We sell light electric utility vehicles from a catalogue to parks, campuses and resorts, and they keep asking for a small driverless shop that goes to the people. It should drive itself along the paths, park, and let passers-by pay by phone and serve themselves from the right-hand side, with the goods on view. Think drinks, snacks and small parcels of all shapes, nothing chilled: 300 kg, in at least 900 litres of goods space. I expect 120 a year. Aim for a build cost of about 16,000 dollars.

It has to pass a 1.4 m gate, stay under 2.5 m long and 2 m high, weigh no more than 550 kg empty and turn round within 8 m. Top speed is 10 km/h. Short 20% ramps must be climbed fully loaded, slowly if need be, and it must hold there with the power off. From top speed on the flat I want it stopped within 1.5 m. Loaded, keep 90 mm clear underneath. It works 8 hours and recharges within 3 from our 2 kW, 48 V charger. It lives outdoors in rain and puddles, 0 to 45 °C, in full sun. Emergency stop and contact detection must be category 3, PL d to ISO 13849.

Use the wheels our dealers stock: 195/40 R13, 490 mm across, four M12 x 1.5 bolts on a 100 mm circle, 60 mm centre. The software team needs three lidars, 103 mm across and 72 high: one seeing all round, two covering the front corners. We cut, fold, weld, machine, print and coat in-house; suppliers do mouldings, castings, forgings, extrusions, gears, formed sheet and circuit boards.

## Design

**What the loaded vehicle asks for**

I budget 490 kg empty, so 790 kg loaded and about 1.94 kN on each wheel. On a 20% ramp gravity pulls back with 790 x 9.81 x 0.196 = 1520 N. With 2% rolling drag that is about 1670 N, or 410 N m at wheels of 245 mm radius. Holding still takes 372 N m. For the stop I allow 0.2 s for the brakes to come on, which uses 0.56 m of the 1.5. The remaining 0.94 m asks for 4.1 m/s², or 794 N m over all wheels. I also want the front corners to survive a sideways kerb blow of twice the loaded wheel load.

Skid steering would save the steering gear. With the axles 1300 apart and a track of 875, though, dragging the tyres round at a friction of 0.7 takes about 4.0 kN a side, and grip gives only 2.7. So the front wheels steer and the rear wheels drive.

Two hub motors would each have to give about 205 N m directly, and would need two controllers and two holding brakes. The cost aim decides for one 3 kW motor on a bought 25:1 axle with a differential. It gives 250 N m rated and 700 peak at the wheels, so the ramp is peak duty, taken slowly. At 10 km/h the motor turns at 2700 rpm. A spring-applied 46 N m brake on its tail holds 46 x 25 = 1150 N m with the power off.

**Steering and uneven paths**

The rear axle hangs on two trailing arms with solid rubber bushes. That is cheap and takes the drive reaction, but it rolls only about 1 degree. The front must follow the ground instead, so it gets double wishbones, with about 37 mm of wheel travel each way from a damper stroke of 22. Each spring carries 1500 N empty. At 200 N/mm the payload takes 6.5 mm of the stroke, and full compression puts 1500 + 22 x 200 = 5900 N from the spring into a damper's mounts; the bump stop adds to it.

At a friction of 0.7, turning a braked front wheel at standstill takes about 126 N m: the tyre is 195 wide, and its middle stands 62 mm outside the steering axis. A 36 mm pinion with 40 N m pushes the rack with 2.2 kN, which is about 133 N m a wheel on 120 mm arms. At full lock the inner tie rod's lever shrinks to about 80 mm and the servo needs some 48 N m. That is above its rating but well under its 80 peak. The rack moves 58 mm each way and turns the inner wheel about 32 degrees. End stops meet at 60, before the teeth run out.

The front hubs turn on sealed 30 x 55 x 32 double-row bearings. The kerb blow bends a stub axle with 3.87 kN x 0.245 m = 949 N m, or 358 MPa at 30 mm diameter, and the wheel load can add about 11. That calls for 42CrMo4; the notch at its 2 mm fillet and its weld to the knuckle are still to be worked out. The knuckle round it is 12 mm S355 plate, laser cut and welded; at 240 a year a casting pattern and its machining fixtures buy nothing.

An electric cylinder works the hydraulic brakes. Its 2 kN peak on a 19 mm master cylinder makes 7 MPa. A 30 mm caliper piston then gives about 320 N m a wheel at a pad friction of 0.35, or 1280 in all.

**A shop on one side**

Spiral dispensers would tie the goods to fixed sizes and fill the room with motors. I choose open shelves watched by cameras, behind glazed doors that lock. A single door would sweep 1.4 m of path, and a shutter would hide the goods. Two leaves, each 703 x 632, open to 100 degrees. An 80 N gas strut acts 100 mm from the hinge and shuts a leaf with 8 N m; opening takes 13 to 26 N at the pull, once the magnetic gasket lets go.

Each of the four steel shelves carries 75 kg on a welded 30 mm tube, which sees about 49 MPa. A clear lip, 60 high, along the edge toward the doors keeps the goods on in bends.

The cabinet is a cage of 30 x 30 x 1.5 tube, lined with 5052 aluminium sheet. It bolts to a frame of S235 tube whose main rails are 40 x 60 x 3. With half of 700 kg spread over the 1.11 m between spring mounts, a rail sees 52 MPa, or 104 in a double-weight bump. The M10 cabinet bolts pass 17 mm holes, so two welded frames needn't match closer than 3.5 mm.

**Skins for 120 a year**

Injection tools for panels over a metre long would swallow the cost aim. The large plastic skins are 3 mm thick, of ASA or, for the black front panel and the hatch, acrylic. They are thermoformed on single-sided tools and trimmed, so they have draft and no ribs. The 17 small covers are moulded, with drafted walls. The two corner lidar brackets have cups, slots and skewed cable ways; they are printed in PA12 and stand on steel studs from the frame, so that the skin doesn't aim the sensors. The third lidar stands on a steel arch above the roof.

Plastic grows in the sun. A skirt hanger 700 mm from the middle moves about 2.3 mm for 40 °C, and its 11 mm hole round an M6 screw gives 2.5. A hotter skirt or a hole out of place uses that up, so the hole must be made wider.

**Power, cables and spray**

A 51.2 V, 100 Ah battery holds 5.12 kWh and allows 640 W on average over 8 hours. I estimate 500. It sits low between the axles and slides in from the left. Opposite it a sealed control box stands 80 mm above the bay floor, each cable entering from below through its own gland. Liners close the bay toward the tyres. Rear axle cables bend round the arms' pivot axis and are held beyond it by a guide. Steel brake pipes end at unions on the frame, and hoses go on to the calipers.

A category 3 relay watches the stop button and the contact strips in both bumpers. It cuts the drive and calls for full hydraulic braking.

The frame is welded and coated first, then gets steering, brakes, control box, battery and axles. The brakes are bled before the cabinet goes on. Tail, roof, nose, skirts and bumpers follow. For service, a screwed hatch in the tail opens onto the computer, and the nose comes off as one unit.

**Against the brief**

- Size: met, within 1400 x 2500 x 2000. 1208 mm wide over the corner lidars, 2272 long, 1819 high, or 1969 with the taller cabinet below.
- Turning: met. The front corner sweeps a circle of about 7.0 m, of the 8 allowed.
- Clearance: met at rest, where it is measured, if the loaded tyres squash by less than 108 - 90 = 18 mm; that is to be checked. The trailing arms' front ends stand 120 mm up empty and about 108 loaded, before that squash. For a moment at full bump only about 82 remain, again less the squash.
- Goods space: missed once the shelves are in. The bare room holds about 1000 litres, but the shelves and the free strip in front of them leave about 800. The lower shelves lie 12 mm above the cabinet floor; 100 higher, they would hide some 120 of that. So there are 0.72 x 1.64 x 0.67 m, or about 790, on the shelves, less what the door closers take. The cabinet must grow 150 taller, to 1969 over all, which adds 0.72 x 1.64 x 0.15 m and makes about 965 litres; what the door closers take of it, the mass and the tipping have to be worked out.
- Payload: the shelf tubes bear the 300 kg at 49 MPa, or 98 in a double-weight bump, of S235's 235; the thin walls that hold the shelves' ends are to be load tested.
- Empty mass: 490 kg is my budget, under the 550; to be weighed.
- Speed and ramp: met by the torques above.
- Holding: the brake's torque is there, but only the rear wheels hold. With half the weight on them they need a grip of 0.4, and more nose down, where they bear less. That is to be worked out, and their grip on a wet ramp tested.
- Stop: the torque is there; the distance is to be tested.
- Running time: 10 hours at my estimated load, to be tested. Charging at 2 kW takes about 2.6 hours before losses, also to be tested.
- Wheels and lidars: met; the hubs have the 100 mm bolt circle and 60 mm centre, and the seats take lidars 103 mm across. What the lidars see past the body is to be tested.
- Rain, heat and sun: to be tested.
- Safety: the relay is category 3, PL d; the whole chain still has to be assessed. The strips are only 44 mm deep, but a stop takes up to 1.5 m, so a harmless contact speed must be worked out.
- Selling: doors, glass and screen are on the right, as asked. Paying by phone still needs its software.
- Cost: not costed; the parts must be priced before release. The single drive, plate knuckles and thermoformed skins serve it.

Some tight spots stay open. At full lock and full rise the front tyre clears its arch by only about 1 mm, and a steering bellows passes the bulkhead by about 2. Welding tolerances can use up both, so arch and bulkhead must be cut back, then checked on the first vehicle. The back of a shelf is 886 mm from the door's face, a long reach; what brings the last goods within arm's length is still to be designed. The nose's lowest screw on the left is reached only with a slim ratchet, let down the 37 mm gap behind the lower shelf. The upper hinge screws sit behind a bonded header. The brake reservoir is reached only from a wheel well, behind a liner. Header and liner both need covered access openings. There is no tow eye; a dead vehicle is pushed, with the parking brake released by hand. If that release latched, nothing on a ramp would hold back the 1520 N of a loaded vehicle, so it springs shut when let go. Its lever is screwed in from under the tail, and carries a 1.2 m strap that runs out behind the left rear tyre. One person pulls the strap from beside the vehicle while another pushes. How hard the pull is must be tried on the first vehicle.

I haven't yet put the taller cabinet, the wider hanger holes, the cut-back arch and bulkhead or the access openings into the model that follows, and that holds up its release.

design.py (build123d, millimetres) builds the pieces and their assembly, and ends with product, the parts list, where each made piece names the folder of its shop programs. Part 1 of 6:

FILE: design.py
"""Autonomous vending vehicle. The nose points to -y, the doors to -x; the origin is on the floor, midway between the axles."""

from functools import cache
from itertools import cycle
from math import acos, atan, cos, degrees, dist, radians, sin, tan

from build123d import *


# Wheels: 195/40 R13 on four M12, PCD 100, pilot 60
WHEELBASE, TYRE_D, TYRE_W, WIDTH = 1300, 490, 195, 1070
FRONT_Y, REAR_Y, AXLE_Z = -WHEELBASE / 2, WHEELBASE / 2, TYRE_D / 2
TYRE_X = WIDTH / 2 - TYRE_W / 2
BEAD_R, SPOKES, WHEEL_PCD, PILOT_D = 165, 8, 100, 60
WHEEL_X, SPIDER_T = 458, 20  # the wheel's seat on the brake disc
WHEEL_PITCH, CONE_Z = 1.5, 10.5  # wheel bolts M12 x 1.5, and where their 60 degree seat begins

WALL, BOND, BED = 3, 0.2, 2  # the glue line of a small cover, and the bed of adhesive under a large shell
LAYER = WALL + BED
SIDE_X, ROOF_Z, BELT_Z, CHIN_Z = 476, 1487, 612, 150
CROWN_R, CROWN_ANGLE, CORNER_R, DRAFT = 800, 14, 180, 1.5
CAB_FRONT, CAB_REAR = -745, 675
CAB_Y = (CAB_FRONT + CAB_REAR) / 2
ROOF_FRONT, ROOF_REAR, EAVE_Z = -815, 700, 1323
NOSE_SEAL = (4, 15, 3.5)  # its distance from the nose's rim, its width and its free height
EAVE_BED, EAVE_X, EAVE_LEAN, EAVE_H = 3, 465.4, 17, 31  # the upstand that the roof is bonded to
# An end of the body: its way along y, rim, apex, height of the apex, radii of its face upright and across, edge radius
NOSE = (-1, CAB_FRONT - 3, -1187, 420, 3000, 1000, 120)
TAIL = (1, CAB_REAR + 3, 965, 450, 6000, 2500, 150)
FASCIA_Z, REAR_FASCIA_Z = 205, 285
SURROUND_RIM, SURROUND_Z, PANEL_RIM, PANEL_Z = -850, 518, -885, 615
# Edges of the white surround, from the top of the middle round the left side to the bottom; their bevels point at the eye
SURROUND_EYE = (0, -600, 1000)
SURROUND_OUTER = [(0, -965, 1459), (170, -962, 1456), (310, -935, 1440), (405, -912, 1395), (455, -895, 1320), (468, -895, 1200), (468, -940, 960),
                  (466, -995, 740), (453, -1045, 635), (420, -1088, 582), (340, -1122, 553), (180, -1166, 537), (0, -1182, 533)]
SURROUND_INNER = [(0, -1000, 1427), (170, -990, 1424), (300, -965, 1409), (390, -946, 1368), (440, -935, 1305), (455, -940, 1200), (458, -975, 970),
                  (452, -1022, 790), (434, -1056, 712), (398, -1086, 675), (330, -1117, 654), (180, -1159, 642), (0, -1175, 639)]
REAR_WINDOW, REAR_WINDOW_Z, REAR_PANEL_LAP, HATCH_GAP = (600, 440, 60), 955, 34, 1.6  # the service hatch
HATCH_SCREWS, HATCH_SEAL, FAN_AT, FAN_D = ((322, 120), (170, 242)), 2.4, (200, 1268), 92
CHEEK_T, CHEEK_FOOT = 2, -917
SKIRT_X, SKIRT_TOP_X, SKIRT_RIM, SKIRT_Z, SKIRT_END = 497, SIDE_X + 4, 468, 135, -CAB_FRONT
FLARE_X, FRONT_FLARE_X, FLARE_R = 518, 528, 326
ARCH_R, FLARE_Z = 285, AXLE_Z + 17  # to clear the tyre at full lock and full rise
# Flares: places along the lip (y, z), the way across it in degrees from upright, the lip's x, the crease's x and distance, the flare's width
FRONT_FLARE = [(-746, 531, 0, 519, 518, 26, 62), (-852, 497, -28, 528, 525, 44, 72), (-940, 436, -42, 533, 525, 88, 104), (-1000, 372, -52, 520, 504, 106, 112),
               (-1040, 325, -60, 494, 476, 66, 71), (-1075, 292, -62, 458, 446, 30, 36)]
REAR_FLARE = [(746, 531, 0, 520, 520, 26, 62), (815, 493, 35, 514, 514, 26, 56), (870, 438, 50, 504, 504, 26, 54), (906, 372, 30, 474, 470, 22, 38)]
FRONT_ARCH = [(-735, 544), (-856, 504), (-945, 442), (-1006, 377), (-1047, 329), (-1083, 286), (-1128, 195)]
REAR_ARCH = [(665, 557), (748, 540), (819, 500), (872, 444), (903, 364), (922, 275)]
LUG_ZS, LUG_H, LUG_L = (592, 760, 1200), 30, 60

# Lamps, sensors and roof fittings
LAMP_X, LAMP_Z, LAMP_Y, LAMP_D, BEZEL_D, LAMP_DEPTH = 305, 448, -1142, 164, 176, 62
TAIL_LAMP_X, TAIL_LAMP_Z, TAIL_LAMP_D = 280, 564, 90
REAR_INDICATOR_X, REVERSING_LAMP_AT, REVERSING_LAMP_D = 365, (150, 664), 60
INDICATOR_Y, INDICATOR_Z, INDICATOR_LEAN = -897, 895, 9
SONAR_D, SONAR_X, SONAR_Z, SONAR_PITCH, SIDE_SONAR_Z = 20, 119, 453, 196, 428
CORNER_SONAR = (432, 520)
LIDAR_PEGS, PEG_D = (-44.5, 44.5), 4
REAR_SONAR = (200, SIDE_SONAR_Z)
LIDAR_D, LIDAR_H, LIDAR_AT, LIDAR_CAP_D = 103, 72, (542, -1062, 598), 124
LIDAR_STUD_Y, LIDAR_STUD_ZS, LIDAR_STUD_D, LIDAR_STUD_L, LIDAR_STUD_HOLE = -1016, (598, 655), 14, 57, 16
LIDAR_BEAM_Y, LIDAR_PLATE_X, LIDAR_PLATE_T = -1012, 430, 8
# A lidar's lead leaves a recess in its base; a corner lidar is turned so that the recess looks at the hole in the skin
LEAD_R, LEAD_RECESS, LEAD_SLOT, LIDAR_TURN, LIDAR_CABLE_Y, LIDAR_CABLE_Z, LIDAR_CABLE_HOLE = 34, (14, 8), 8, -117, -1020, 630, 16
CAMERA_Y, CAMERA_Z, CAMERA_WINDOW, STEREO_BASE, STEREO_Z = -1069, 1378, (290, 132, 38), 126, 1402
LENS_PANE = (26, 32)
CAMERA_WAY, CAMERA_WAY_Z = (232, 66, 8), 1384  # the stereo camera comes out backward through the front panel
SCREEN_X, SCREEN_Y, SCREEN_Z, SCREEN_SIZE = -486, -83, 1428, (256, 180)
POD_YS, POD_L, POD_TIP, POD_EYE, POD_LOOK = (-700, 610), 88, 512, (489, 1372), (0.8, 0.42, -0.42)
ARCH_Y, ARCH_HALF, ARCH_W, ARCH_FOOT, ARCH_BOLT_X = -135, 358, 226, 40, 72
HEAD_W, HEAD_L, HEAD_Z, HEAD_H, PEDESTAL_D, PEDESTAL_H = 328, 300, 1610, 89, 150, 42
ARCH_KNEE, ARCH_BEND, ARCH_TOP, HOOP_W, ARCH_CABLE_Z = 262, 130, HEAD_Z + 24 - ROOF_Z, 176, HEAD_Z + 11
TOP_LIDAR_Z, LIDAR_POST = HEAD_Z + HEAD_H + PEDESTAL_H, (30, 20)
BUMPER_Z, BUMPER_HALF, REAR_BUMPER_HALF, BUMPER_KNEE, BUMPER_SWEEP, BUMPER_DEPTH = 316, 505, 460, 250, 5, 52
BUMPER_TUBE, BUMPER_BEND = (50, 25), 150
STRIP_LEAD_X = 110
STOP_AT, KEY_AT, SOCKET_AT, ISOLATOR_AT, REAR_CAMERA_AT = (-260, 664), (-150, 664), (-20, 568), (70, 568), (260, 664)

# Frame: box tube 40 x 40 x 3 and 40 x 60 x 3
TUBE, TUBE_WALL, RAIL_H = 40, 3, 60
RAIL_X, DECK_Z, RAIL_FRONT, RAIL_REAR = 170, 545, -1140, 920
RAIL_Z = DECK_Z - RAIL_H
KEEL_X, KEEL_Z, KEEL_FRONT = 120, 150, -760
BAY_Y, BAY_X, OUTRIGGER_Z, FLOOR_T = 270, 440, 520, 3
BAY_Z = KEEL_Z + TUBE / 2 + FLOOR_T
PLATE_T, HANGER_Z, STAY_L, STAY_D, STAY_HOLE, SLEEVE = 6, 280, 54, 22, 25, (21.3, 13.3)
MOUNT_X, MOUNT_YS = 125, (-695, -345, 345, 625, LIDAR_BEAM_Y + TUBE)
MOUNT_HOLE, MOUNT_WASHER = 17, (28, 4)  # an M10 bolt floats 3.5 each way, for the tolerance of two welded frames
SKIRT_SCREW_ZS, RIVET_HOLE, RIVET_HEAD = (310, 470), 9, 1.5
SKIRT_HANGER_YS, SKIRT_HANGER_W, SKIRT_HANGER_HOLE = (-700, -380, 380, 630), 50, 11
LOOM_XS, LOOM_Z, GROMMET_D = (-115, -70, -25, 20), 470, 30
# Against the tyres' spray: a liner at each corner of the bay, and a plate under the tail with a window for cables and air
BAY_LINER_ZS, BAY_LINER_EAR = (207, 445), 30
SPLASH_T, SPLASH_Y, SPLASH_FLANGE, SPLASH_WINDOW = 3, 682, 24, (250, 70, 740)
SPLASH_EDGE = [(458, SPLASH_Y), (455, 830, 80), (420, 895, 80), (360, 926, 80), (130, 950, 5), (130, 905, 10)]

# Suspension, steering and brakes
PIVOT_X, KINGPIN_X, LOWER_Z, UPPER_Z = 180, 375, 155, 335
ARM_L = KINGPIN_X - PIVOT_X
PIVOT_SPAN, PIVOT_HOLE, PIVOT_SLEEVE, PIVOT_TUBE_D, BUSH_D, BUSH_L, BUSH_FLANGE = 170, 12.5, (19, 13), 32, 26, 32, 3
SWING_SPAN, SWING_TUBE_D, SWING_TUBE_L, SWING_BUSH_D = 68, 54, 52, 44
LEAD_IN = 0.5
SHIM_T = 2  # at each end of a sleeve; chosen from 1 to 3 thick, the shims take up 2 of welding tolerance each way
PIVOT_SLEEVE_L, SWING_SLEEVE_L, END_FLOAT = PIVOT_SPAN - 2 * SHIM_T, SWING_SPAN - 2 * SHIM_T, 0.6
PIVOT_TUBE_L = PIVOT_SLEEVE_L - 2 * BUSH_FLANGE - END_FLOAT
ARM_T, BALL_SEAT_D, BALL_RISE, KNUCKLE_T, KNUCKLE_X = 10, 36, 28, 12, 398
TAPER_D, TAPER, TAPER_PILOT = 15, 1 / 8, 12.5  # of a ball joint's stud
DAMPER_L, DAMPER_LEAN, EYE_W, EYE_GAP, LUG_REACH, SEAT_LOW, SEAT_HIGH = 310, 10, 24, 24.4, 35, 61, 262
DAMPER_OUT, DAMPER_UP = DAMPER_L * sin(radians(DAMPER_LEAN)), DAMPER_L * cos(radians(DAMPER_LEAN))
FRONT_EYE = (290, FRONT_Y, LOWER_Z + ARM_T / 2 + LUG_REACH)
FRONT_TOP_EYE = (FRONT_EYE[0] - DAMPER_OUT, FRONT_Y, FRONT_EYE[2] + DAMPER_UP)
REAR_TOP_EYE = (RAIL_X, 460, RAIL_Z - LUG_REACH)
REAR_EYE = (RAIL_X, REAR_TOP_EYE[1] + DAMPER_OUT, REAR_TOP_EYE[2] - DAMPER_UP)
# A spring bears 1500 N empty, on its stiff rate. The payload adds 1300 N and takes 6.5 of the stroke, which leaves the wheel 26 to rise and twice the laden weight to bear.
SPRING_D, SPRING_WIRE, BUMP, DROOP = 64, 10, 22, 22
SWING_Y, SADDLE_Z, SADDLE_BOLTS, STABILISER = 330, 195, (64, 84), (590, 160, 16)
WAIST_YS, WAIST_TOP = (150, 222), 14  # from the pivot: here a trailing arm's top edge is low, so that the damper's body swings clear of it
BEARING_BORE, BEARING_D, BEARING_W, BEARING_X, SPIGOT_D = 30, 55, 32, 422, 34
DISC_D, DISC_T, FLANGE_D, FLANGE_T, CALIPER_BOLTS = 210, 5.5, 130, 12, (92, 32)
FLANGE_X = WHEEL_X - DISC_T - FLANGE_T
CALIPER_R, CALIPER_OUT, CALIPER_PORT = 80, 14, 116  # its inner edge and its outer face keep 5 from the spokes
FRONT_UNION, REAR_UNION, UNION_HOLE, UNION_HOSE, UNION_PIPE = (150, 275), (125, 260), 10.5, 26, 18  # x and z, where a brake pipe ends and its hose begins
GUIDE_Y, GUIDE_Z, GUIDE_H, GUIDE_XS = 450, 168, 64, (66, 112)  # it leads the rear axle's cables away from the pivot's axis
ROD_END_H, ROD_END_W, SPACER_H = 43, 14, 5
RACK_Y, RACK_Z = FRONT_Y + 120, LOWER_Z + BALL_RISE + KNUCKLE_T + SPACER_H + ROD_END_W / 2
# The steering's end stops: just past full lock, with teeth to spare, an axial joint meets the flange of a rack bush
RACK_D, RACK_BALL_X, RACK_TRAVEL, AXIAL_BACK, RACK_TAP = 22, 160, 58, 29, 20
RACK_HALF, RACK_PITCH_LINE, RACK_GAPS = RACK_BALL_X - AXIAL_BACK, 7, 25
MODULE, PINION_TEETH, PINION_W, PINION_BORE, KEY, BACKLASH = 2, 18, 24, 16, 5, 0.15
PINION_R = MODULE * PINION_TEETH / 2
PINION_Y = RACK_Y + RACK_PITCH_LINE + PINION_R
GEAR_HALF, GEAR_H, GEAR_BACK, GEAR_FRONT = 56, 62, FRONT_Y + PIVOT_SPAN / 2 + PLATE_T, PINION_Y + 38
GEAR_TOP, GEAR_BOLTS, SERVO_BOLTS, RACK_BUSH_D, RACK_BUSH_L = RACK_Z + GEAR_H / 2, (70, 44), (92, 56), 28, 20
POCKET_D, POCKET_DEPTH, SERVO_TAP, COLLAR_D, COLLAR_L = 46, 54, 14, 36, 12
TIE_D, TIE_START, TIE_END, TIE_TAP, TIE_FLATS = 16, 24, ARM_L - ROD_END_H + 16, 19, (13, 108, 128)
TIE_GROOVE = (14.5, 52, 62)  # for the neck of the bellows: its diameter, and where it begins and ends
BELLOWS_FOLDS, BELLOWS_PITCH, BELLOWS_RS, BELLOWS_WALL, CLIP_W = 15, 9, (15, 23), 2, 7
BELLOWS_STRAIGHT, BELLOWS_TAPER = 7, 0.7  # past the straight folds each crest is that much lower, and so passes the bulkhead at full lock
STAGES, STAGE_RATIO, MOTOR_ANGLE, CASE_HALF, MOTOR_D, MOTOR_L, MOTOR_PCD = (90, 66), 5, 36, 50, 130, 180, 165
BRAKE_D, BRAKE_L, BRAKE_PCD = 148, 54.9, 132
COUNTER_AT, MOTOR_AT = [(0, far * cos(radians(MOTOR_ANGLE)), far * sin(radians(MOTOR_ANGLE))) for far in (STAGES[0], sum(STAGES))]
BRAKE_X, BRAKE_Z, BRAKE_WALL_Y, BRAKE_STROKE, BRACKET_T = -205, 220, -85, 30, 6
PUSH_ROD_L, COUPLING_L = 20, 30

# Cabinet
CAGE, CAGE_WALL, CAGE_X, CAGE_TOP, SILL_H = 30, 1.5, 432, 1320, 60
POST_YS = (CAB_FRONT + CAGE / 2, CAB_REAR - CAGE / 2)
CAGE_IN, CAGE_OUT, CAB_FLOOR = CAGE_X - CAGE / 2, CAGE_X + CAGE / 2, DECK_Z + CAGE
JOIST_YS = (POST_YS[0], -310, 310, POST_YS[1])
ARCH_FEET = [ARCH_Y + way * (ARCH_HALF - ARCH_FOOT / 2) for way in (-1, 1)]
STAND_T, STAND_SCREW_X = 3, 150
LINER_T, CEILING_T, PANEL_T, LINER_DEPTH = 1.5, 1, 2, 110
PLAY = 2  # a side, between a panel and the welded cage
SHELF_ZS, SHELF_FRONT, SHELF_BACK, SHELF_SCREW_XS, SHELF_HOLE_PITCH = (618, 985), -310, 410, (-260, 260), 65
DOOR_Z, DOOR_H, DOOR_W, DOOR_T, DOOR_GAP, DOOR_OPEN = 934, 632, 703, 25, 5, 100
WINDOW, WINDOW_MID, HANDLE_FROM_EDGE, HANDLE = (510, 478, 28), 378, 68, (140, 24)
HINGE_IN, HINGE_T, HINGE_BLOCK, DOOR_FLOAT, HINGE_PIN = 10, 4, (-6, 30, 20), 2, 10
GASKET_H, PULL_REACH = 4.6, 22
HINGE_X, HINGE_YS = -SIDE_X + HINGE_IN, (CAB_FRONT + DOOR_GAP + HINGE_IN, CAB_REAR - DOOR_GAP - HINGE_IN)
LOCK_X, LOCK_Z, LOCK_SIZE, LOCK_BOLT, KEEPER_Z, LOCK_THROW = -380, 932, (70, 165, 54), 40, 841, 16
KEEPER_SCREW_Z, LOCK_SCREWS, ANGLE_T, ANGLE_SCREWS, DOOR_BLOCK = 871, (44, 120), 4, (-9, 9), (36, 20)
# Door closer: its eyes on the door and on the cage, inward and along from the hinge
CLOSER_EYE, CLOSER_POST, CLOSER_Z, CLOSER_SCREW_Z, CLOSER_PIN, CLOSER_ANGLE_W = (35, 200), (330, 560), 1196, 1218, 10, 60
CLOSER_L = dist(CLOSER_EYE, CLOSER_POST)
CLOSER_STROKE = (Vector(CLOSER_EYE).rotate(Axis.Z, DOOR_OPEN) - CLOSER_POST).length - CLOSER_L
LIGHT_X, SHELF_SCREW_Z = -330, 30
SHELF_FLANGE, LIP_T, LIP_H, LIP_SCREW_Z, LIP_SCREWS = 30, 4, 60, -16, (-320, 0, 320)
DRAIN_X, DRAIN_YS, DRAIN_D = -370, (-420, 420), 20
SHELF_L = CAB_REAR - CAB_Y + LINER_DEPTH - 1.5 * LINER_T
LINER_SIZE = (2 * (CAGE_IN - PLAY), CAGE_TOP - CAGE - CAB_FLOOR - LINER_T - 2 * PLAY)
LINER_Z = CAB_FLOOR + LINER_T + LINER_SIZE[1] / 2

# Electrics
BATTERY, BATTERY_X, BATTERY_BOLTS = (480, 400, 240), 200, (400, 440)
BOX, BOX_X, BOX_T = (430, 280, 110), -300, 2
BOX_RIM, BOX_LAND, BOX_EAR, LID_GAP = 4, 12, 22, 2
BOX_RISE, BOX_BOLTS, BOX_STAND = 80, (394, 70), (184, 222, 100)  # a stand: y of its flange's edge and of its web, and its width
BOX_Z = BAY_Z + BOX_RISE + BOX[1] / 2
# One gland for each cable, in a row in the box's floor, and the drain at its end
GLANDS, GLAND_PITCH, GLAND_OUT, GLAND_D, GLAND_L = ("parking brake", "battery", "CAN", "contactor", "minus", "stop", "key", "charge", "front strip", "tail", "brake", "servo"), 28, 85, 16, (25, 8)
TAIL_PLATE, JUNCTION, ACTUATOR_BOLTS = (620, 470, 15), (200, 120, 35), (84, 140)
BOARD, BOARD_HOLES, BOARD_AT, STANDOFF_H = (120, 90, 1.6), (110, 80), (-135, 70), 8
# Bought units: length, width, height, and the place on their plate
BOX_UNITS = {"Main contactor": (60, 50, 70, -150, -85), "Main fuse": (70, 30, 35, -150, -20), "Converter 12 V": (100, 70, 40, -5, 85), "Converter 24 V": (100, 70, 40, -5, 0),
             "Steering driver": (100, 75, 45, 135, 75), "Brake driver": (100, 75, 45, 135, -60), "Fuse block": (90, 44, 35, 135, 7), "Safety relay": (96, 44, 45, -17, -61),
             "Precharge unit": (48, 36, 30, -58, -108), "Charge contactor": (48, 40, 45, 26, -108), "Charge fuse": (70, 24, 30, 135, -116)}
TAIL_UNITS = {"Computer": (240, 180, 75, 0, 120), "Network switch": (130, 90, 30, 205, -35), "Router": (120, 90, 35, -210, -35), "Inertial unit": (70, 60, 30, 220, 120), "Speaker": (100, 100, 45, -220, 120),
              "Body module": (160, 100, 35, 180, -160), "Backup battery": (151, 98, 95, -190, -160), "Backup charger": (110, 90, 45, -8, -160),
              "Tail fuse block": (110, 70, 35, 45, -35), "Backup fuse": (50, 24, 25, -82, -35)}
TAIL_PLATE_Y = CAB_REAR + LINER_DEPTH + TAIL_PLATE[2]
CONTROLLER, CONTROLLER_Z, ANTENNA, ANTENNA_X = (160, 150, 60), 320, (80, 80, 45), 114
UNIT_EAR, UNIT_FOOT, CLINCH_HOLE = 8, 3, {4: 5.4, 5: 6.4, 6: 8.7}

# Turned pieces, as (radius, z) round their half section
STAY_PROFILE = [(0, -58), (5, -58), (6, -57), (6, 0), (STAY_D / 2, 0), (STAY_D / 2, STAY_L), (0, STAY_L)]
STUB_SEAT, STUB_END = BEARING_X - KNUCKLE_X, BEARING_X + BEARING_W - KNUCKLE_X
STUB_PROFILE = [(0, 0), (SPIGOT_D / 2 - 1, 0), (SPIGOT_D / 2 - 0.1, 0.9), (SPIGOT_D / 2 - 0.1, KNUCKLE_T), (20, KNUCKLE_T), (20, STUB_SEAT), (BEARING_BORE / 2, STUB_SEAT, 2), (BEARING_BORE / 2, STUB_END - 1.5),
                (BEARING_BORE / 2 - 1, STUB_END - 0.5), (8, STUB_END - 0.5), (8, STUB_END + 26), (7, STUB_END + 27), (0, STUB_END + 27)]
HUB_X, HUB_L, HUB_D, HUB_WAY_D, CLIP_D, CLIP_T = BEARING_X - 6, 54, 72, 48, 58, 2
BEARING_SEAT = BEARING_D - 0.03  # N7
HUB_OUTSIDE = [(HUB_D / 2 - 1, 0), (HUB_D / 2, 1), (HUB_D / 2, FLANGE_X - HUB_X), (FLANGE_D / 2, FLANGE_X - HUB_X), (FLANGE_D / 2, FLANGE_X + FLANGE_T - HUB_X),
               (PILOT_D / 2, FLANGE_X + FLANGE_T - HUB_X), (PILOT_D / 2, HUB_L - 1), (PILOT_D / 2 - 1, HUB_L)]
HUB_INSIDE = [(HUB_WAY_D / 2, HUB_L), (HUB_WAY_D / 2, 6 + BEARING_W), (BEARING_SEAT / 2, 6 + BEARING_W), (BEARING_SEAT / 2, 1), (BEARING_D / 2 + 1, 0)]
TIE_PROFILE = [(0, TIE_START), (TIE_D / 2 - 0.5, TIE_START), (TIE_D / 2, TIE_START + 0.5), (TIE_D / 2, TIE_END - 30), (5, TIE_END - 30), (5, TIE_END - 0.8), (4.2, TIE_END), (0, TIE_END)]
RACK_PROFILE = [(0, -RACK_HALF), (RACK_D / 2 - 1, -RACK_HALF), (RACK_D / 2 - 0.025, 1 - RACK_HALF), (RACK_D / 2 - 0.025, RACK_HALF - 1), (RACK_D / 2 - 1, RACK_HALF), (0, RACK_HALF)]

X, Y, Z = Vector(1, 0, 0), Vector(0, 1, 0), Vector(0, 0, 1)
BOTH = (-1, 1)
BASE, HANG = (Align.CENTER, Align.CENTER, Align.MIN), (Align.CENTER, Align.CENTER, Align.MAX)


# ---------------------------------------------------------------- common features


def place(origin, z_dir=Z, x_dir=None):
    return Plane(origin, x_dir=x_dir, z_dir=z_dir).location


def pair(origin, z_dir=Z, x_dir=None, flip=False):
    """Places on the left and on the right; flip turns a flat piece over."""
    other = lambda v: None if v is None else Vector(-Vector(v).X, Vector(v).Y, Vector(v).Z)
    return [place(origin, z_dir, x_dir), place(other(origin), other(z_dir) * (-1 if flip else 1), other(x_dir))]


def corners(length, width):
    return [(a * length / 2, b * width / 2) for a in (-1, 1) for b in (-1, 1)]


def circle_of(diameter, count, start=0):
    return [(diameter / 2 * cos(a := radians(start + 360 * k / count)), diameter / 2 * sin(a)) for k in range(count)]


def block(xs, ys, zs):
    return Solid.make_box(*(max(v) - min(v) for v in (xs, ys, zs)), Plane((min(xs), min(ys), min(zs))))


def bar(diameter, start, way, length):
    return Solid.make_cylinder(diameter / 2, length, Plane(start, z_dir=way))


def bore(diameter, starts, way, depth):
    """Holes in the piece being built."""
    add([bar(diameter, start, way, depth) for start in starts], mode=Mode.SUBTRACT)


def outline(points, radius=0):
    """A polygon with round corners; a third number gives a corner its own radius."""
    with BuildSketch() as sketch:
        Polygon(*[p[:2] for p in points], align=None)
        for p in points:
            if r := p[2] if len(p) > 2 else radius:
                fillet(sketch.vertices().sort_by_distance(p[:2])[0], r)
    face = sketch.face()
    return face if face.normal_at().Z > 0 else -face


def plate(points, thickness, holes=(), radius=0, windows=()):
    """A flat piece about its middle plane; holes: (x, y, diameter)."""
    with BuildPart() as part:
        extrude(outline(points, radius), amount=thickness / 2, both=True)
        for window in windows:
            extrude(window, amount=thickness, both=True, mode=Mode.SUBTRACT)
        for x, y, diameter in holes:
            bore(diameter, [(x, y, -thickness)], Z, 2 * thickness)
    return part.part


def oblong(length, width, at=(0, 0)):
    return [(at[0] + a * length / 2, at[1] + b * width / 2) for a, b in ((-1, -1), (1, -1), (1, 1), (-1, 1))]


def turned(profile):
    """A round piece about z from its (radius, z) corners."""
    with BuildPart() as part:
        revolve(Plane.XZ * outline(profile), axis=Axis.Z)
    return part.part


def sleeve(outer, inner, length, start=0):
    return turned([(inner / 2, start), (outer / 2, start), (outer / 2, start + length), (inner / 2, start + length)])


def box_tube(length, width=TUBE, height=TUBE, wall=TUBE_WALL, holes=()):
    """Tube along z from 0; holes: (diameter, start, way, depth)."""
    with BuildPart() as tube:
        with BuildSketch():
            RectangleRounded(width, height, wall + 1)
            RectangleRounded(width - 2 * wall, height - 2 * wall, 1, mode=Mode.SUBTRACT)
        extrude(amount=length)
        for diameter, start, way, depth in holes:
            bore(diameter, [start], way, depth)
    return tube.part


def folded(points, thickness, width, radius=None):
    """A strip folded along its middle line in x-y, and as wide as given along z; radius: the inside radius of each bend."""
    with BuildPart() as strip:
        with BuildLine() as line:
            FilletPolyline(*points, radius=[r + thickness / 2 for r in radius or [thickness] * (len(points) - 2)])
        with BuildSketch(Plane(line.line @ 0, x_dir=Z, z_dir=line.line % 0)):
            Rectangle(width, thickness)
        sweep()
    return strip.part


def tray(length, width, thickness, end_flange, side_flange):
    """A sheet on z = 0 with four flanges; a negative flange points down. The sealant that fills its corners isn't drawn"""
    bend = 2 * thickness
    with BuildPart() as part:
        for span, across, flange, plane in ((length, width, end_flange, Plane.XZ), (width, length, side_flange, Plane.YZ)):
            edge, middle = (span - thickness) / 2, thickness / 2
            top = flange if flange > 0 else thickness + flange
            add(plane * folded([(-edge, top), (-edge, middle), (edge, middle), (edge, top)], thickness, across - 2 * bend - thickness))
    return part.part


def inside(shape, inset):
    return Face(shape.outer_wire().offset_2d(-inset)) if inset else shape


def beyond(plane):
    """All that lies on the side to which the plane looks."""
    return plane * Solid.make_box(4000, 4000, 1000, Plane((-2000, -2000, 0)))


def on_skin(solid, start, way):
    """Where a line from outside meets the skin, with z out of it and y upward."""
    point, normal = solid.find_intersection_points(Axis(start, way))[0]
    return place(point, normal, Z.cross(normal))


def unit_holes(size):
    """The two screws of a bought electric unit, about its middle."""
    return [(end * (size[0] / 2 + UNIT_EAR), 0) for end in (-1, 1)]


# ---------------------------------------------------------------- skin


def body_section(inset):
    """The body's outline across y, so far inside the roof's and the doors' outer face."""
    a = radians(CROWN_ANGLE)
    flat = SIDE_X - CORNER_R * (1 - sin(a)) - CROWN_R * sin(a)
    shoulder = ROOF_Z - CROWN_R * (1 - cos(a)) - CORNER_R * cos(a)
    with BuildSketch() as section:
        with BuildLine():
            crown = CenterArc((flat, ROOF_Z - CROWN_R), CROWN_R - inset, 90, -CROWN_ANGLE)
            top = CenterArc((SIDE_X - CORNER_R, shoulder), CORNER_R - inset, 90 - CROWN_ANGLE, CROWN_ANGLE - 90)
            chin = CenterArc((SIDE_X - CORNER_R, CHIN_Z + CORNER_R), CORNER_R - inset, 0, -90)
            Line(top @ 1, chin @ 0)
            mirror(about=Plane.YZ)
            for end in (crown @ 0, chin @ 1):
                Line(end, (-end.X, end.Y))
        make_face()
    return section.face()


@cache
def roof_body(inset):
    with BuildPart() as body:
        extrude(Plane.XZ.offset(-CAB_Y) * body_section(inset), amount=SKIRT_END + 60, both=True)
    return body.part


@cache
def end_body(end, inset):
    """Nose or tail as a solid, so far inside its outermost layer."""
    way, rim, apex, apex_z, upright_r, across_r, edge_r = end
    start, depth, slope = rim - 40 * way, abs(apex - rim) + 60, tan(radians(DRAFT))
    axis, spread = Axis((0, apex - way * upright_r, apex_z), X * way), 560 / across_r
    with BuildPart() as face:
        with BuildSketch() as plan:
            with BuildLine():
                bow = Spline(*[((across_r - inset) * sin(a := spread * k / 8), apex - way * (across_r - (across_r - inset) * cos(a))) for k in range(-8, 9)])
                Polyline(bow @ 1, ((bow @ 1).X, apex - way * 900), ((bow @ 0).X, apex - way * 900), bow @ 0)
            make_face()
        loft([plan.face().moved(Pos(0, 0, apex_z)).rotate(axis, degrees((z - apex_z) / upright_r)) for z in range(0, 1900, 200)])
    with BuildPart() as body:
        extrude(Plane.XZ.offset(-start) * body_section(LAYER + inset - 40 * slope), amount=depth, dir=Y * way, taper=DRAFT)
        add(face.part, mode=Mode.INTERSECT)
        fillet(body.faces().sort_by(Axis((0, 0, 0), Y * way))[-1].edges(), edge_r - inset)
    return body.part


def end_shell(end, inset, rim, low, high=ROOF_Z, wall=WALL):
    """One layer of the nose or tail between two heights."""
    with BuildPart() as shell:
        add(end_body(end, inset))
        add(end_body(end, inset + wall), mode=Mode.SUBTRACT)
        add(block((-WIDTH, WIDTH), (rim, end[0] * 1300), (low, high)), mode=Mode.INTERSECT)
    return shell.part


def opening(points):
    """The cone from the eye through an edge of the surround."""
    eye = Vector(SURROUND_EYE)
    ring = [Vector(p) - eye for p in points] + [Vector(-x, y, z) - eye for x, y, z in points[-2:0:-1]]
    edge = Edge.make_spline([eye + ray.normalized() * 900 for ray in ring], periodic=True)
    rays = [edge @ (k / 96) - eye for k in range(96)]
    flat = [Wire([Edge.make_spline([eye + ray * (depth / -ray.Y) for ray in rays], periodic=True, parameters=list(range(97)))]) for depth in (150, 640)]
    return Solid.make_loft(flat, ruled=True)


def wheel_opening(points):
    with BuildPart() as cutter:
        with BuildSketch(Plane.YZ):
            with BuildLine():
                Spline(*points)
                Polyline(points[-1], (points[0][0], points[-1][1]), points[0])
            make_face()
        extrude(amount=WIDTH / 2, both=True)
    return cutter.part


def rear_window(more=0):
    width, height, radius = REAR_WINDOW
    with BuildPart() as cutter:
        with BuildSketch(Plane.XZ.offset(-800)):
            with Locations((0, REAR_WINDOW_Z)):
                RectangleRounded(width + 2 * more, height + 2 * more, radius + more)
        extrude(amount=-200)
    return cutter.part


def camera_way():
    with BuildPart() as cutter:
        with BuildSketch(Plane.XZ.offset(-CAMERA_Y)):
            with Locations((0, CAMERA_WAY_Z)):
                RectangleRounded(*CAMERA_WAY)
        extrude(amount=-120)
    return cutter.part


def fan_openings():
    return [bar(FAN_D + 2, (side * FAN_AT[0], 800, FAN_AT[1]), Y, 200) for side in (1, -1)]


def lamp_openings():
    return [bar(BEZEL_D + 2 * BOND, (side * LAMP_X, -1020, LAMP_Z), -Y, 200) for side in (1, -1)]


@cache
def fittings():
    """Places of what sits in the nose and the tail."""
    nose, tail = end_body(NOSE, 0), end_body(TAIL, 0)
    front = lambda x, z: on_skin(nose, (x, -1400, z), Y)
    rear = lambda x, z: on_skin(tail, (x, 1200, z), -Y)
    both = lambda spot, x, z: [spot(x, z), spot(-x, z)]
    toward = lambda solid, side, y, z: on_skin(solid, (side * 700, y, z), X * -side)
    return {"front sonar": both(front, SONAR_X, SONAR_Z) + both(front, *CORNER_SONAR), "rear sonar": both(rear, *REAR_SONAR),
            "tail lamp": both(rear, TAIL_LAMP_X, TAIL_LAMP_Z), "stop": [rear(*STOP_AT)], "key": [rear(*KEY_AT)], "socket": [rear(*SOCKET_AT)], "rear camera": [rear(*REAR_CAMERA_AT)],
            "isolator": [rear(*ISOLATOR_AT)], "fan": both(rear, *FAN_AT), "hatch screw": [spot for x, z in HATCH_SCREWS for up in BOTH for spot in both(rear, x, REAR_WINDOW_Z + up * z)],
            "indicator": [toward(nose, side, INDICATOR_Y, INDICATOR_Z) * Rot(0, 0, -side * INDICATOR_LEAN) for side in (1, -1)],
            "rear indicator": both(rear, REAR_INDICATOR_X, INDICATOR_Z), "reversing lamp": [rear(*REVERSING_LAMP_AT)],
            "lidar cable": [toward(nose, side, LIDAR_CABLE_Y, LIDAR_CABLE_Z) for side in (1, -1)]}


def pierce(name, diameter):
    """Holes square to the skin for the fittings of that name."""
    add([spot * Rot(0, 0, 40) * bar(diameter, (0, 0, -16), Z, 24) for spot in fittings()[name]], mode=Mode.SUBTRACT)


def nose_holes():
    """Ways through every layer of the nose: the leads of lidars and indicators, and the lidars' studs, which stand clear of the skin."""
    pierce("lidar cable", LIDAR_CABLE_HOLE)
    pierce("indicator", 8)
    bore(LIDAR_STUD_HOLE, [(-WIDTH / 2, LIDAR_STUD_Y, z) for z in LIDAR_STUD_ZS], X, WIDTH)


def lower_nose_holes():
    """Room in the surround for the corner sonars and the headlamps."""
    add([spot * bar(SONAR_D + 5, (0, 0, -12), Z, 20) for spot in fittings()["front sonar"][2:]], mode=Mode.SUBTRACT)
    add(lamp_openings(), mode=Mode.SUBTRACT)


def side_sonars():
    return [(SKIRT_X, (k - 1.5) * SONAR_PITCH, SIDE_SONAR_Z) for k in range(4)]


def pod_lens():
    look = Vector(POD_LOOK)
    return Plane((POD_EYE[0], 0, POD_EYE[1]), x_dir=Z.cross(look), z_dir=look)


def make_roof():
    with BuildPart() as roof:
        add(roof_body(0))
        add(roof_body(WALL), mode=Mode.SUBTRACT)
        add(block((-WIDTH, WIDTH), (ROOF_FRONT, ROOF_REAR), (EAVE_Z + EAVE_BED, ROOF_Z + 1)), mode=Mode.INTERSECT)
        bore(6.6, [(x, y, ROOF_Z + 1) for x in (-ARCH_BOLT_X, ARCH_BOLT_X) for y in ARCH_FEET], -Z, 10)
        bore(20, [(0, ARCH_FEET[0], ROOF_Z + 1), (-370, SCREEN_Y, ROOF_Z)], -Z, 60)  # cable ways
        bore(10, [(-WIDTH / 2, y, POD_EYE[1] + 8) for y in POD_YS], X, WIDTH)
    return roof.part


def eave_line(out):
    """Foot and top of the left upstand, so far outside its middle."""
    lean = radians(EAVE_LEAN)
    foot = Vector(EAVE_X + out / cos(lean), EAVE_Z + PANEL_T / 2)
    return foot, foot + Vector(-sin(lean), cos(lean)) * EAVE_H


def make_eave_angle():
    foot, top = eave_line(0)
    with BuildPart() as angle:
        add(Plane.XZ * folded([(EAVE_X - 30, foot.Y), foot, top], PANEL_T, CAB_REAR - CAB_FRONT))
    return angle.part


def make_eave_bed():
    """Thick enough for the roof to grow along the aluminium in the sun."""
    (foot, top), reach = eave_line(PANEL_T / 2), Vector(10, 0)
    low = foot + (top - foot) * (5 / EAVE_H)
    with BuildPart() as bed:
        extrude(Plane.XZ * outline([tuple(p)[:2] for p in (low, low + reach, top + reach, top)]), amount=(CAB_REAR - CAB_FRONT) / 2, both=True)
        add(roof_body(WALL), mode=Mode.INTERSECT)
    return bed.part


def make_rear_roof_bed():
    """It fills the roof's lap over the tail."""
    with BuildPart() as bed:
        add(roof_body(WALL))
        add(block((-WIDTH, WIDTH), (TAIL[1], ROOF_REAR), (EAVE_Z + EAVE_BED, ROOF_Z)), mode=Mode.INTERSECT)
        add(end_body(TAIL, 0), mode=Mode.SUBTRACT)
    return bed.part


def make_nose_seal():
    """It sticks to the nose and is squeezed under the roof's lap, so that the nose can be unscrewed and drawn forward."""
    start, width, high = NOSE_SEAL
    with BuildPart() as seal:
        add(roof_body(LAYER + (start + width / 2) * tan(radians(DRAFT)) - high))
        add(block((-WIDTH, WIDTH), (NOSE[1] - start, NOSE[1] - start - width), (EAVE_Z + EAVE_BED, ROOF_Z)), mode=Mode.INTERSECT)
        add(end_body(NOSE, 0), mode=Mode.SUBTRACT)
    return seal.part


def make_nose_band():
    with BuildPart() as band:
        add(end_shell(NOSE, 0, NOSE[1], BELT_Z))
        nose_holes()
        add(opening(SURROUND_OUTER), mode=Mode.SUBTRACT)
    return band.part


def make_band_bed():
    with BuildPart() as bed:
        add(end_shell(NOSE, WALL, SURROUND_RIM, SURROUND_Z, wall=BED))
        nose_holes()
        lower_nose_holes()
        add(opening(SURROUND_OUTER), mode=Mode.SUBTRACT)
    return bed.part


def make_surround():
    with BuildPart() as surround:
        add(end_shell(NOSE, LAYER, SURROUND_RIM, SURROUND_Z))
        nose_holes()
        lower_nose_holes()
        add(opening(SURROUND_INNER), mode=Mode.SUBTRACT)
    return surround.part


def make_panel_bed():
    with BuildPart() as bed:
        add(end_shell(NOSE, LAYER + WALL, PANEL_RIM, PANEL_Z, wall=BED))
        nose_holes()
        add(opening(SURROUND_INNER), mode=Mode.SUBTRACT)
    return bed.part


def make_front_panel():
    with BuildPart() as panel:
        add(end_shell(NOSE, 2 * LAYER, PANEL_RIM, PANEL_Z))
        nose_holes()
        add(camera_way(), mode=Mode.SUBTRACT)
    return panel.part


def make_front_fascia():
    with BuildPart() as fascia:
        add(end_shell(NOSE, 0, NOSE[1], FASCIA_Z, BELT_Z - BED))
        pierce("front sonar", SONAR_D)
        nose_holes()
        bore(STAY_HOLE, [(x, RAIL_FRONT, BUMPER_Z) for x in (-RAIL_X, RAIL_X)], -Y, 60)
        bore(8, [(STRIP_LEAD_X, RAIL_FRONT, BUMPER_Z)], -Y, 60)
        for cutter in (lamp_openings(), wheel_opening(FRONT_ARCH), opening(SURROUND_OUTER)):
            add(cutter, mode=Mode.SUBTRACT)
    return fascia.part


def make_tail_shell():
    with BuildPart() as tail:
        add(end_shell(TAIL, 0, TAIL[1], BELT_Z))
        add([rear_window(), *fan_openings()], mode=Mode.SUBTRACT)
        for name, diameter in (("stop", 22.5), ("key", 22.5), ("rear camera", SONAR_D), ("reversing lamp", SONAR_D), ("rear indicator", 8), ("hatch screw", RIVET_HOLE)):
            pierce(name, diameter)
    return tail.part


def make_rear_panel():
    """The hatch over the computer; it is screwed down onto the heads of rivet nuts."""
    width, height = (size / 2 + REAR_PANEL_LAP for size in REAR_WINDOW[:2])
    with BuildPart() as panel:
        add(end_shell(TAIL, -HATCH_GAP - WALL, 800, REAR_WINDOW_Z - height, REAR_WINDOW_Z + height))
        add(block((-width, width), (800, 1000), (0, ROOF_Z)), mode=Mode.INTERSECT)
        pierce("hatch screw", 7.5)
    return panel.part


def make_hatch_gasket():
    with BuildPart() as gasket:
        add(end_shell(TAIL, -HATCH_SEAL, 800, 0, wall=HATCH_SEAL))
        add(rear_window(12), mode=Mode.INTERSECT)
        add(rear_window(2), mode=Mode.SUBTRACT)
    return gasket.part


def make_tail_strap():
    """It laps the seam between tail shell and rear fascia from behind, between the lugs."""
    return end_shell(TAIL, WALL, CAB_REAR + LUG_L + 10, BELT_Z - 21, BELT_Z + 19, wall=1.5)


def make_rear_fascia():
    with BuildPart() as fascia:
        add(end_shell(TAIL, 0, TAIL[1], REAR_FASCIA_Z, BELT_Z - BED))
        for name, diameter in (("rear sonar", SONAR_D), ("tail lamp", SONAR_D), ("socket", 24), ("isolator", 24)):
            pierce(name, diameter)
        bore(STAY_HOLE, [(x, RAIL_REAR, BUMPER_Z) for x in (-RAIL_X, RAIL_X)], Y, 60)
        bore(8, [(-STRIP_LEAD_X, RAIL_REAR, BUMPER_Z)], Y, 60)
        add(wheel_opening(REAR_ARCH), mode=Mode.SUBTRACT)
    return fascia.part


@cache
def skirt_body(inset):
    """The left skirt as a solid, with its shoulder, tuck-under, flares and wheel arches."""
    back = SKIRT_RIM - 15
    side = outline([(back - 30, 100), (466, 100), (SKIRT_X, 235, 300), (SKIRT_X, 566, 20), (SKIRT_TOP_X, 598, 10), (SKIRT_TOP_X, 650), (back - 30, 650)])
    flare = outline([(ARCH_R - 4, back - 30), (ARCH_R, FLARE_X, 8), (FLARE_R - 22, FLARE_X, 14), (FLARE_R + 14, SIDE_X - 4), (FLARE_R + 14, back - 30)])
    side, flare = inside(side, inset), inside(flare, inset)
    with BuildPart() as body:
        extrude(Plane.XZ * side, amount=SKIRT_END + 30, both=True)
        for y in (FRONT_Y, REAR_Y):
            bore(2 * ARCH_R + 24, [(back - 40, y, FLARE_Z)], X, 140)
            revolve(Plane((0, y, FLARE_Z), x_dir=-Z, z_dir=-Y) * flare, axis=Axis((0, y, FLARE_Z), X))
    return body.part


def make_skirt():
    with BuildPart() as skirt:
        add(skirt_body(0))
        add(skirt_body(WALL), mode=Mode.SUBTRACT)
        add(block((SKIRT_RIM, WIDTH), (-SKIRT_END, SKIRT_END), (SKIRT_Z, BELT_Z)), mode=Mode.INTERSECT)
        bore(SONAR_D, side_sonars(), -X, 10)
    return skirt.part


def moulding(outer, room, under, holes=()):
    """A moulded shell: its body, less the room inside it and what it sits on; holes: (diameter, starts, way, depth)."""
    with BuildPart() as part:
        add(outer)
        add(room, mode=Mode.SUBTRACT)
        add(under, mode=Mode.SUBTRACT)
        for hole in holes:
            bore(*hole)
    return part.part


def flare_body(rows, inset):
    sections = []
    for k, (y, z, angle, lip, crease_x, crease, width) in enumerate(rows):
        across = Vector(0, sin(radians(angle)), cos(radians(angle)))
        inward = across.cross(X) * (1 if y > 0 else -1) * ((k == 0) - (k == len(rows) - 1))
        shape = inside(outline([(340, -5), (lip, 0, 7), (crease_x, crease, 10), (min(crease_x - 44, 466), width, 20), (340, width + 6)]), inset)
        out = X + inward * tan(radians(2))
        sections.append(Plane(Vector(SIDE_X, y, z) + inward * inset, x_dir=out, z_dir=out.cross(across)) * Pos(-SIDE_X, 0) * shape)
    with BuildPart() as flare:
        loft(sections)
        split(bisect_by=Plane.YZ.offset((FRONT_FLARE_X if y < 0 else FLARE_X) - inset), keep=Keep.BOTTOM)
    return flare.part


def opposite(part):
    with BuildPart() as other:
        add(part.mirror(Plane.YZ))
    return other.part


@cache
def make_left_front_flare():
    return moulding(flare_body(FRONT_FLARE, 0), flare_body(FRONT_FLARE, WALL), end_body(NOSE, -BOND))


def make_right_front_flare():
    return opposite(make_left_front_flare())


@cache
def make_left_rear_flare():
    return moulding(flare_body(REAR_FLARE, 0), flare_body(REAR_FLARE, WALL), end_body(TAIL, -BOND))


def make_right_rear_flare():
    return opposite(make_left_rear_flare())


def cheek_plan(top):
    slope = (ROOF_FRONT - CHEEK_FOOT) / (EAVE_Z - BELT_Z - 4)
    return [(1, BELT_Z + 2), (CAB_FRONT - CHEEK_FOOT, BELT_Z + 2), (CAB_FRONT - CHEEK_FOOT - slope * (top - BELT_Z - 2), top), (1, top)]

def make_cheek():
    return plate(cheek_plan(EAVE_Z - 2), CHEEK_T, radius=1)


def make_cheek_tape():
    with BuildPart() as tape:
        extrude(inside(outline(cheek_plan(CAGE_TOP - CAGE)), 4), amount=BED / 2, both=True)
    return tape.part


def make_panel_lug():
    """Bonded to a flat side of the nose or tail, and screwed to a corner post; z points away from the post."""
    slope = tan(radians(DRAFT))
    reach = SIDE_X - LAYER - WALL - BOND / 2 - STAND_T / 2 - CAGE_X + (3 - STAND_T / 2) * slope
    with BuildPart() as lug:
        add(Plane.XZ * folded([(-12, STAND_T / 2), (reach, STAND_T / 2), (reach - LUG_L * slope, STAND_T / 2 + LUG_L)], STAND_T, LUG_H))
        bore(CLINCH_HOLE[6], [(0, 0, 0)], Z, STAND_T)
    return lug.part


def bezel_body(inset):
    """z points forward and x outward from the lamp's face."""
    back, radius = -LAMP_DEPTH - WALL + inset, lambda z: BEZEL_D / 2 - inset + (z - 20) * tan(radians(0.8))
    return turned([(0, back), (radius(back), back, 5 - inset), (radius(40), 40), (0, 40)])


def bezel_mouth():
    return beyond(Plane((0, 0, 11), z_dir=(0.14, 0, 1)))


def make_lamp_bezel():
    return moulding(bezel_body(0), bezel_body(WALL), bezel_mouth(), [(5.5, [(0, y, -LAMP_DEPTH) for y in (-50, 50)], -Z, WALL), (20, [(0, 0, -LAMP_DEPTH)], -Z, WALL)])


def lidar_pegs(seat):
    """They clock a lidar by the dowel holes in its base."""
    return [seat * Pos(x, 0) * turned([(0, -1), (PEG_D / 2 - 0.05, -1), (PEG_D / 2 - 0.15, 3), (0, 4)]) for x in LIDAR_PEGS]


def corner_lidar(side=1):
    x, y, z = LIDAR_AT
    return Pos(side * x, y, z) * Rot(0, 0, side * LIDAR_TURN)


@cache
def make_left_lidar_bracket():
    """The lidar's plug goes first through the way to the skin; as the lidar is seated, its lead drops into the slot, which also drains the cup."""
    x, y, z = LIDAR_AT
    seat, way = corner_lidar(), LIDAR_CABLE_Z - z
    slot = outline([(-LEAD_R, -15), (-64, -15), (-76, 12), (-95, way - 8), (-95, way), (-LEAD_R, way)])
    with BuildPart() as bracket:
        add(Pos(x, y, z - 14) * turned([(0, 0), (LIDAR_CAP_D / 2, 0, 5), (LIDAR_CAP_D / 2, 25, 3), (0, 25)]))
        extrude(Plane.YZ.offset(420) * outline(oblong(48, LIDAR_H + 28, (LIDAR_CABLE_Y, z + LIDAR_H / 2 - 1)), 12), amount=x - 445)
        bore(LIDAR_D + 1, [LIDAR_AT], Z, 100)
        bore(LIDAR_CAP_D + 1, [(x, y, z + LIDAR_H - 16)], Z, 100)
        bore(6.6, [LIDAR_AT], -Z, 14)
        bore(19, [(x, y, z - 6.4)], -Z, 10)
        add(lidar_pegs(seat))
        add(end_body(NOSE, -BOND), mode=Mode.SUBTRACT)
        bore(LIDAR_STUD_D + 0.3, [(LIDAR_PLATE_X, LIDAR_STUD_Y, high) for high in LIDAR_STUD_ZS], X, LIDAR_STUD_L)
        add(fittings()["lidar cable"][0] * bar(LIDAR_CABLE_HOLE, (0, 0, -3), Z, 70), mode=Mode.SUBTRACT)
        add(seat * bar(LEAD_RECESS[0], (0, -LEAD_R, 0), -Z, 15), mode=Mode.SUBTRACT)
        extrude(seat * (Plane.YZ * slot), amount=LEAD_SLOT / 2, both=True, mode=Mode.SUBTRACT)
    return bracket.part


def make_right_lidar_bracket():
    return opposite(make_left_lidar_bracket())


def make_lidar_beam():
    """It lies across the main rails, so that the corner lidars stand on the frame and not on the skin."""
    half = LIDAR_PLATE_X - LIDAR_PLATE_T
    return box_tube(2 * half, holes=[(4, (0, TUBE / 2, half + x), -Y, TUBE_WALL) for x, _ in unit_holes(JUNCTION)])


def make_lidar_plate():
    """x and y are the vehicle's y and z."""
    front, back, top = LIDAR_STUD_Y - 20, LIDAR_BEAM_Y + 24, LIDAR_STUD_ZS[1] + 14
    holes = [(LIDAR_STUD_Y, z, 9) for z in LIDAR_STUD_ZS] + [(LIDAR_BEAM_Y + 2, LIDAR_CABLE_Z, 20)]
    return plate([(front, DECK_Z - 4), (back, DECK_Z - 4), (back, top), (front, top)], LIDAR_PLATE_T, holes, 4)


def make_lidar_stud():
    with BuildPart() as stud:
        Cylinder(LIDAR_STUD_D / 2, LIDAR_STUD_L, align=BASE)
        bore(8, [(0, 0, 0)], Z, 16)
    return stud.part


def cap_body(inset):
    """z from the lidar's top, on which a ring inside the cap stands."""
    radius = LIDAR_CAP_D / 2 - inset
    ring = [(39.3, 8.4), (39.6, 0), (41.4, 0), (41.7, 8.2)] if inset else []
    return turned([(0, -20), (radius + 0.2, -20), (radius - 0.6, 9.5 - inset, 7 - inset), *ring[::-1], (25, 12 - inset), (0, 12 - inset)])


def cap_rim():
    return beyond(Plane((0, 0, -14), z_dir=-Z))


def make_lidar_cap():
    return moulding(cap_body(0), cap_body(WALL), cap_rim())


def camera_pod_body(inset):
    width, height, radius = CAMERA_WINDOW
    face = CAMERA_Y + WALL + inset
    with BuildPart() as body:
        with BuildSketch(Plane((0, face, CAMERA_Z), x_dir=X, z_dir=Y)):
            RectangleRounded(width + 12 - 2 * inset, height + 12 - 2 * inset, radius + 6 - inset)
        extrude(amount=135, taper=-1)
        fillet(body.faces().sort_by(Axis.Y)[0].edges(), 4.5 - inset)
        if inset:  # bosses for the camera
            boss = turned([(1.5, 1), (1.75, 22), (4.2, 22), (4.45, -1), (0, -1), (0, 1)])
            add([place((x, face, STEREO_Z + 6), Y) * boss for x in (-102, 102)], mode=Mode.SUBTRACT)
    return body.part


def under_camera_pod():
    """The front panel, and the surround that stands on it."""
    with BuildPart() as under:
        add(end_body(NOSE, LAYER - BOND))
        add(Pos(0, 0, -0.5) * opening(SURROUND_INNER), mode=Mode.SUBTRACT)
        add(end_body(NOSE, 2 * LAYER - BOND))
    return under.part


def make_camera_pod():
    lenses = [(x, CAMERA_Y, STEREO_Z) for x in (-STEREO_BASE / 2, STEREO_BASE / 2)]
    return moulding(camera_pod_body(0), camera_pod_body(WALL), under_camera_pod(), [(20, lenses, Y, 3 * WALL)])


def make_camera_window():
    lenses = [outline(oblong(*LENS_PANE, (x, STEREO_Z - CAMERA_Z)), 5) for x in (-STEREO_BASE / 2, STEREO_BASE / 2)]
    return plate(oblong(*CAMERA_WINDOW[:2]), WALL, [(0, -40, 12)], CAMERA_WINDOW[2], lenses)


def hood_body(inset):
    width, height = (size + 2 for size in SCREEN_SIZE)
    top = SCREEN_Z + height / 2
    with BuildPart() as body:
        with BuildSketch(Plane((SCREEN_X - 5, SCREEN_Y, SCREEN_Z), x_dir=Y, z_dir=X)):
            RectangleRounded(width - 2 * inset, height - 2 * inset, 12 - inset)
        extrude(amount=240, taper=DRAFT)
        split(bisect_by=Plane((-405, 0, top), z_dir=(0.52, 0, 0.85)).offset(-inset), keep=Keep.BOTTOM)
        add(roof_body(-BOND + inset / 2), mode=Mode.SUBTRACT)
    return body.part


def hood_mouth():
    return beyond(Plane((SCREEN_X, 0, SCREEN_Z), z_dir=-X))


def make_screen_hood():
    return moulding(hood_body(0), hood_body(WALL), hood_mouth())


def pod_body(inset):
    """x and z as in the vehicle; on the left side it looks outward and back."""
    side = inside(outline([(440, 1303), (522, 1388), (478, 1412), (350, 1448), (350, 1303)]), inset)
    with BuildPart() as body:
        extrude(Plane.XZ * side, amount=POD_L, both=True)
        for cut in (pod_lens(), *[Plane((POD_EYE[0], way * POD_L / 2, 0), z_dir=(0.12, way, 0)) for way in (-1, 1)]):
            split(bisect_by=cut.offset(-inset), keep=Keep.BOTTOM)
        fillet(body.edges().filter_by(lambda e: e.bounding_box().max.X > 460), 5 - inset)
        split(bisect_by=Plane.YZ.offset(POD_TIP - inset), keep=Keep.BOTTOM)
    return body.part


@cache
def make_camera_blister():
    return moulding(pod_body(0), pod_body(WALL), roof_body(-BOND), [(SONAR_D, [pod_lens().origin], -pod_lens().z_dir, WALL + 0.5)])


def make_mirrored_camera_blister():
    with BuildPart() as blister:
        add(make_camera_blister().mirror(Plane.XZ))
    return blister.part


def leg_body(inset):
    """The front leg of the arch: y from the arch's middle, z from the roof."""
    foot = -ARCH_HALF - 30 * (ARCH_HALF - ARCH_KNEE) / ARCH_TOP
    with BuildPart() as body:
        extrude(Plane.YZ * inside(outline([(foot, -30), (-ARCH_KNEE, ARCH_TOP, ARCH_BEND), (-100, ARCH_TOP), (-100, -30)]), inset), amount=ARCH_W, both=True)
        for side in (-1, 1):
            split(bisect_by=Plane((side * ARCH_W / 2, 0, 0), z_dir=(side, 0, tan(radians(1)))).offset(-inset), keep=Keep.BOTTOM)
        fillet(body.edges().filter_by(Axis.X, reverse=True).filter_by(lambda e: e.center().Z > 0 and e.center().Y < -110), 7 - inset)
    return body.part


def under_leg():
    """The roof, the way through the arch, and the head."""
    rim, head = HEAD_Z - STAND_T - ROOF_Z, lambda z: -HEAD_L / 2 + (z + ROOF_Z - HEAD_Z) * tan(radians(DRAFT))
    with BuildPart() as under:
        extrude(Plane.YZ * outline([(-500, 0), (ARCH_FOOT - ARCH_HALF, 0), (24 - ARCH_KNEE, rim, ARCH_BEND - ARCH_FOOT), (head(rim), rim), (head(250), 250), (0, 250), (0, -90), (-500, -90)]), amount=ARCH_W, both=True)
    return under.part


def make_arch_leg():
    return moulding(leg_body(0), leg_body(WALL), under_leg())
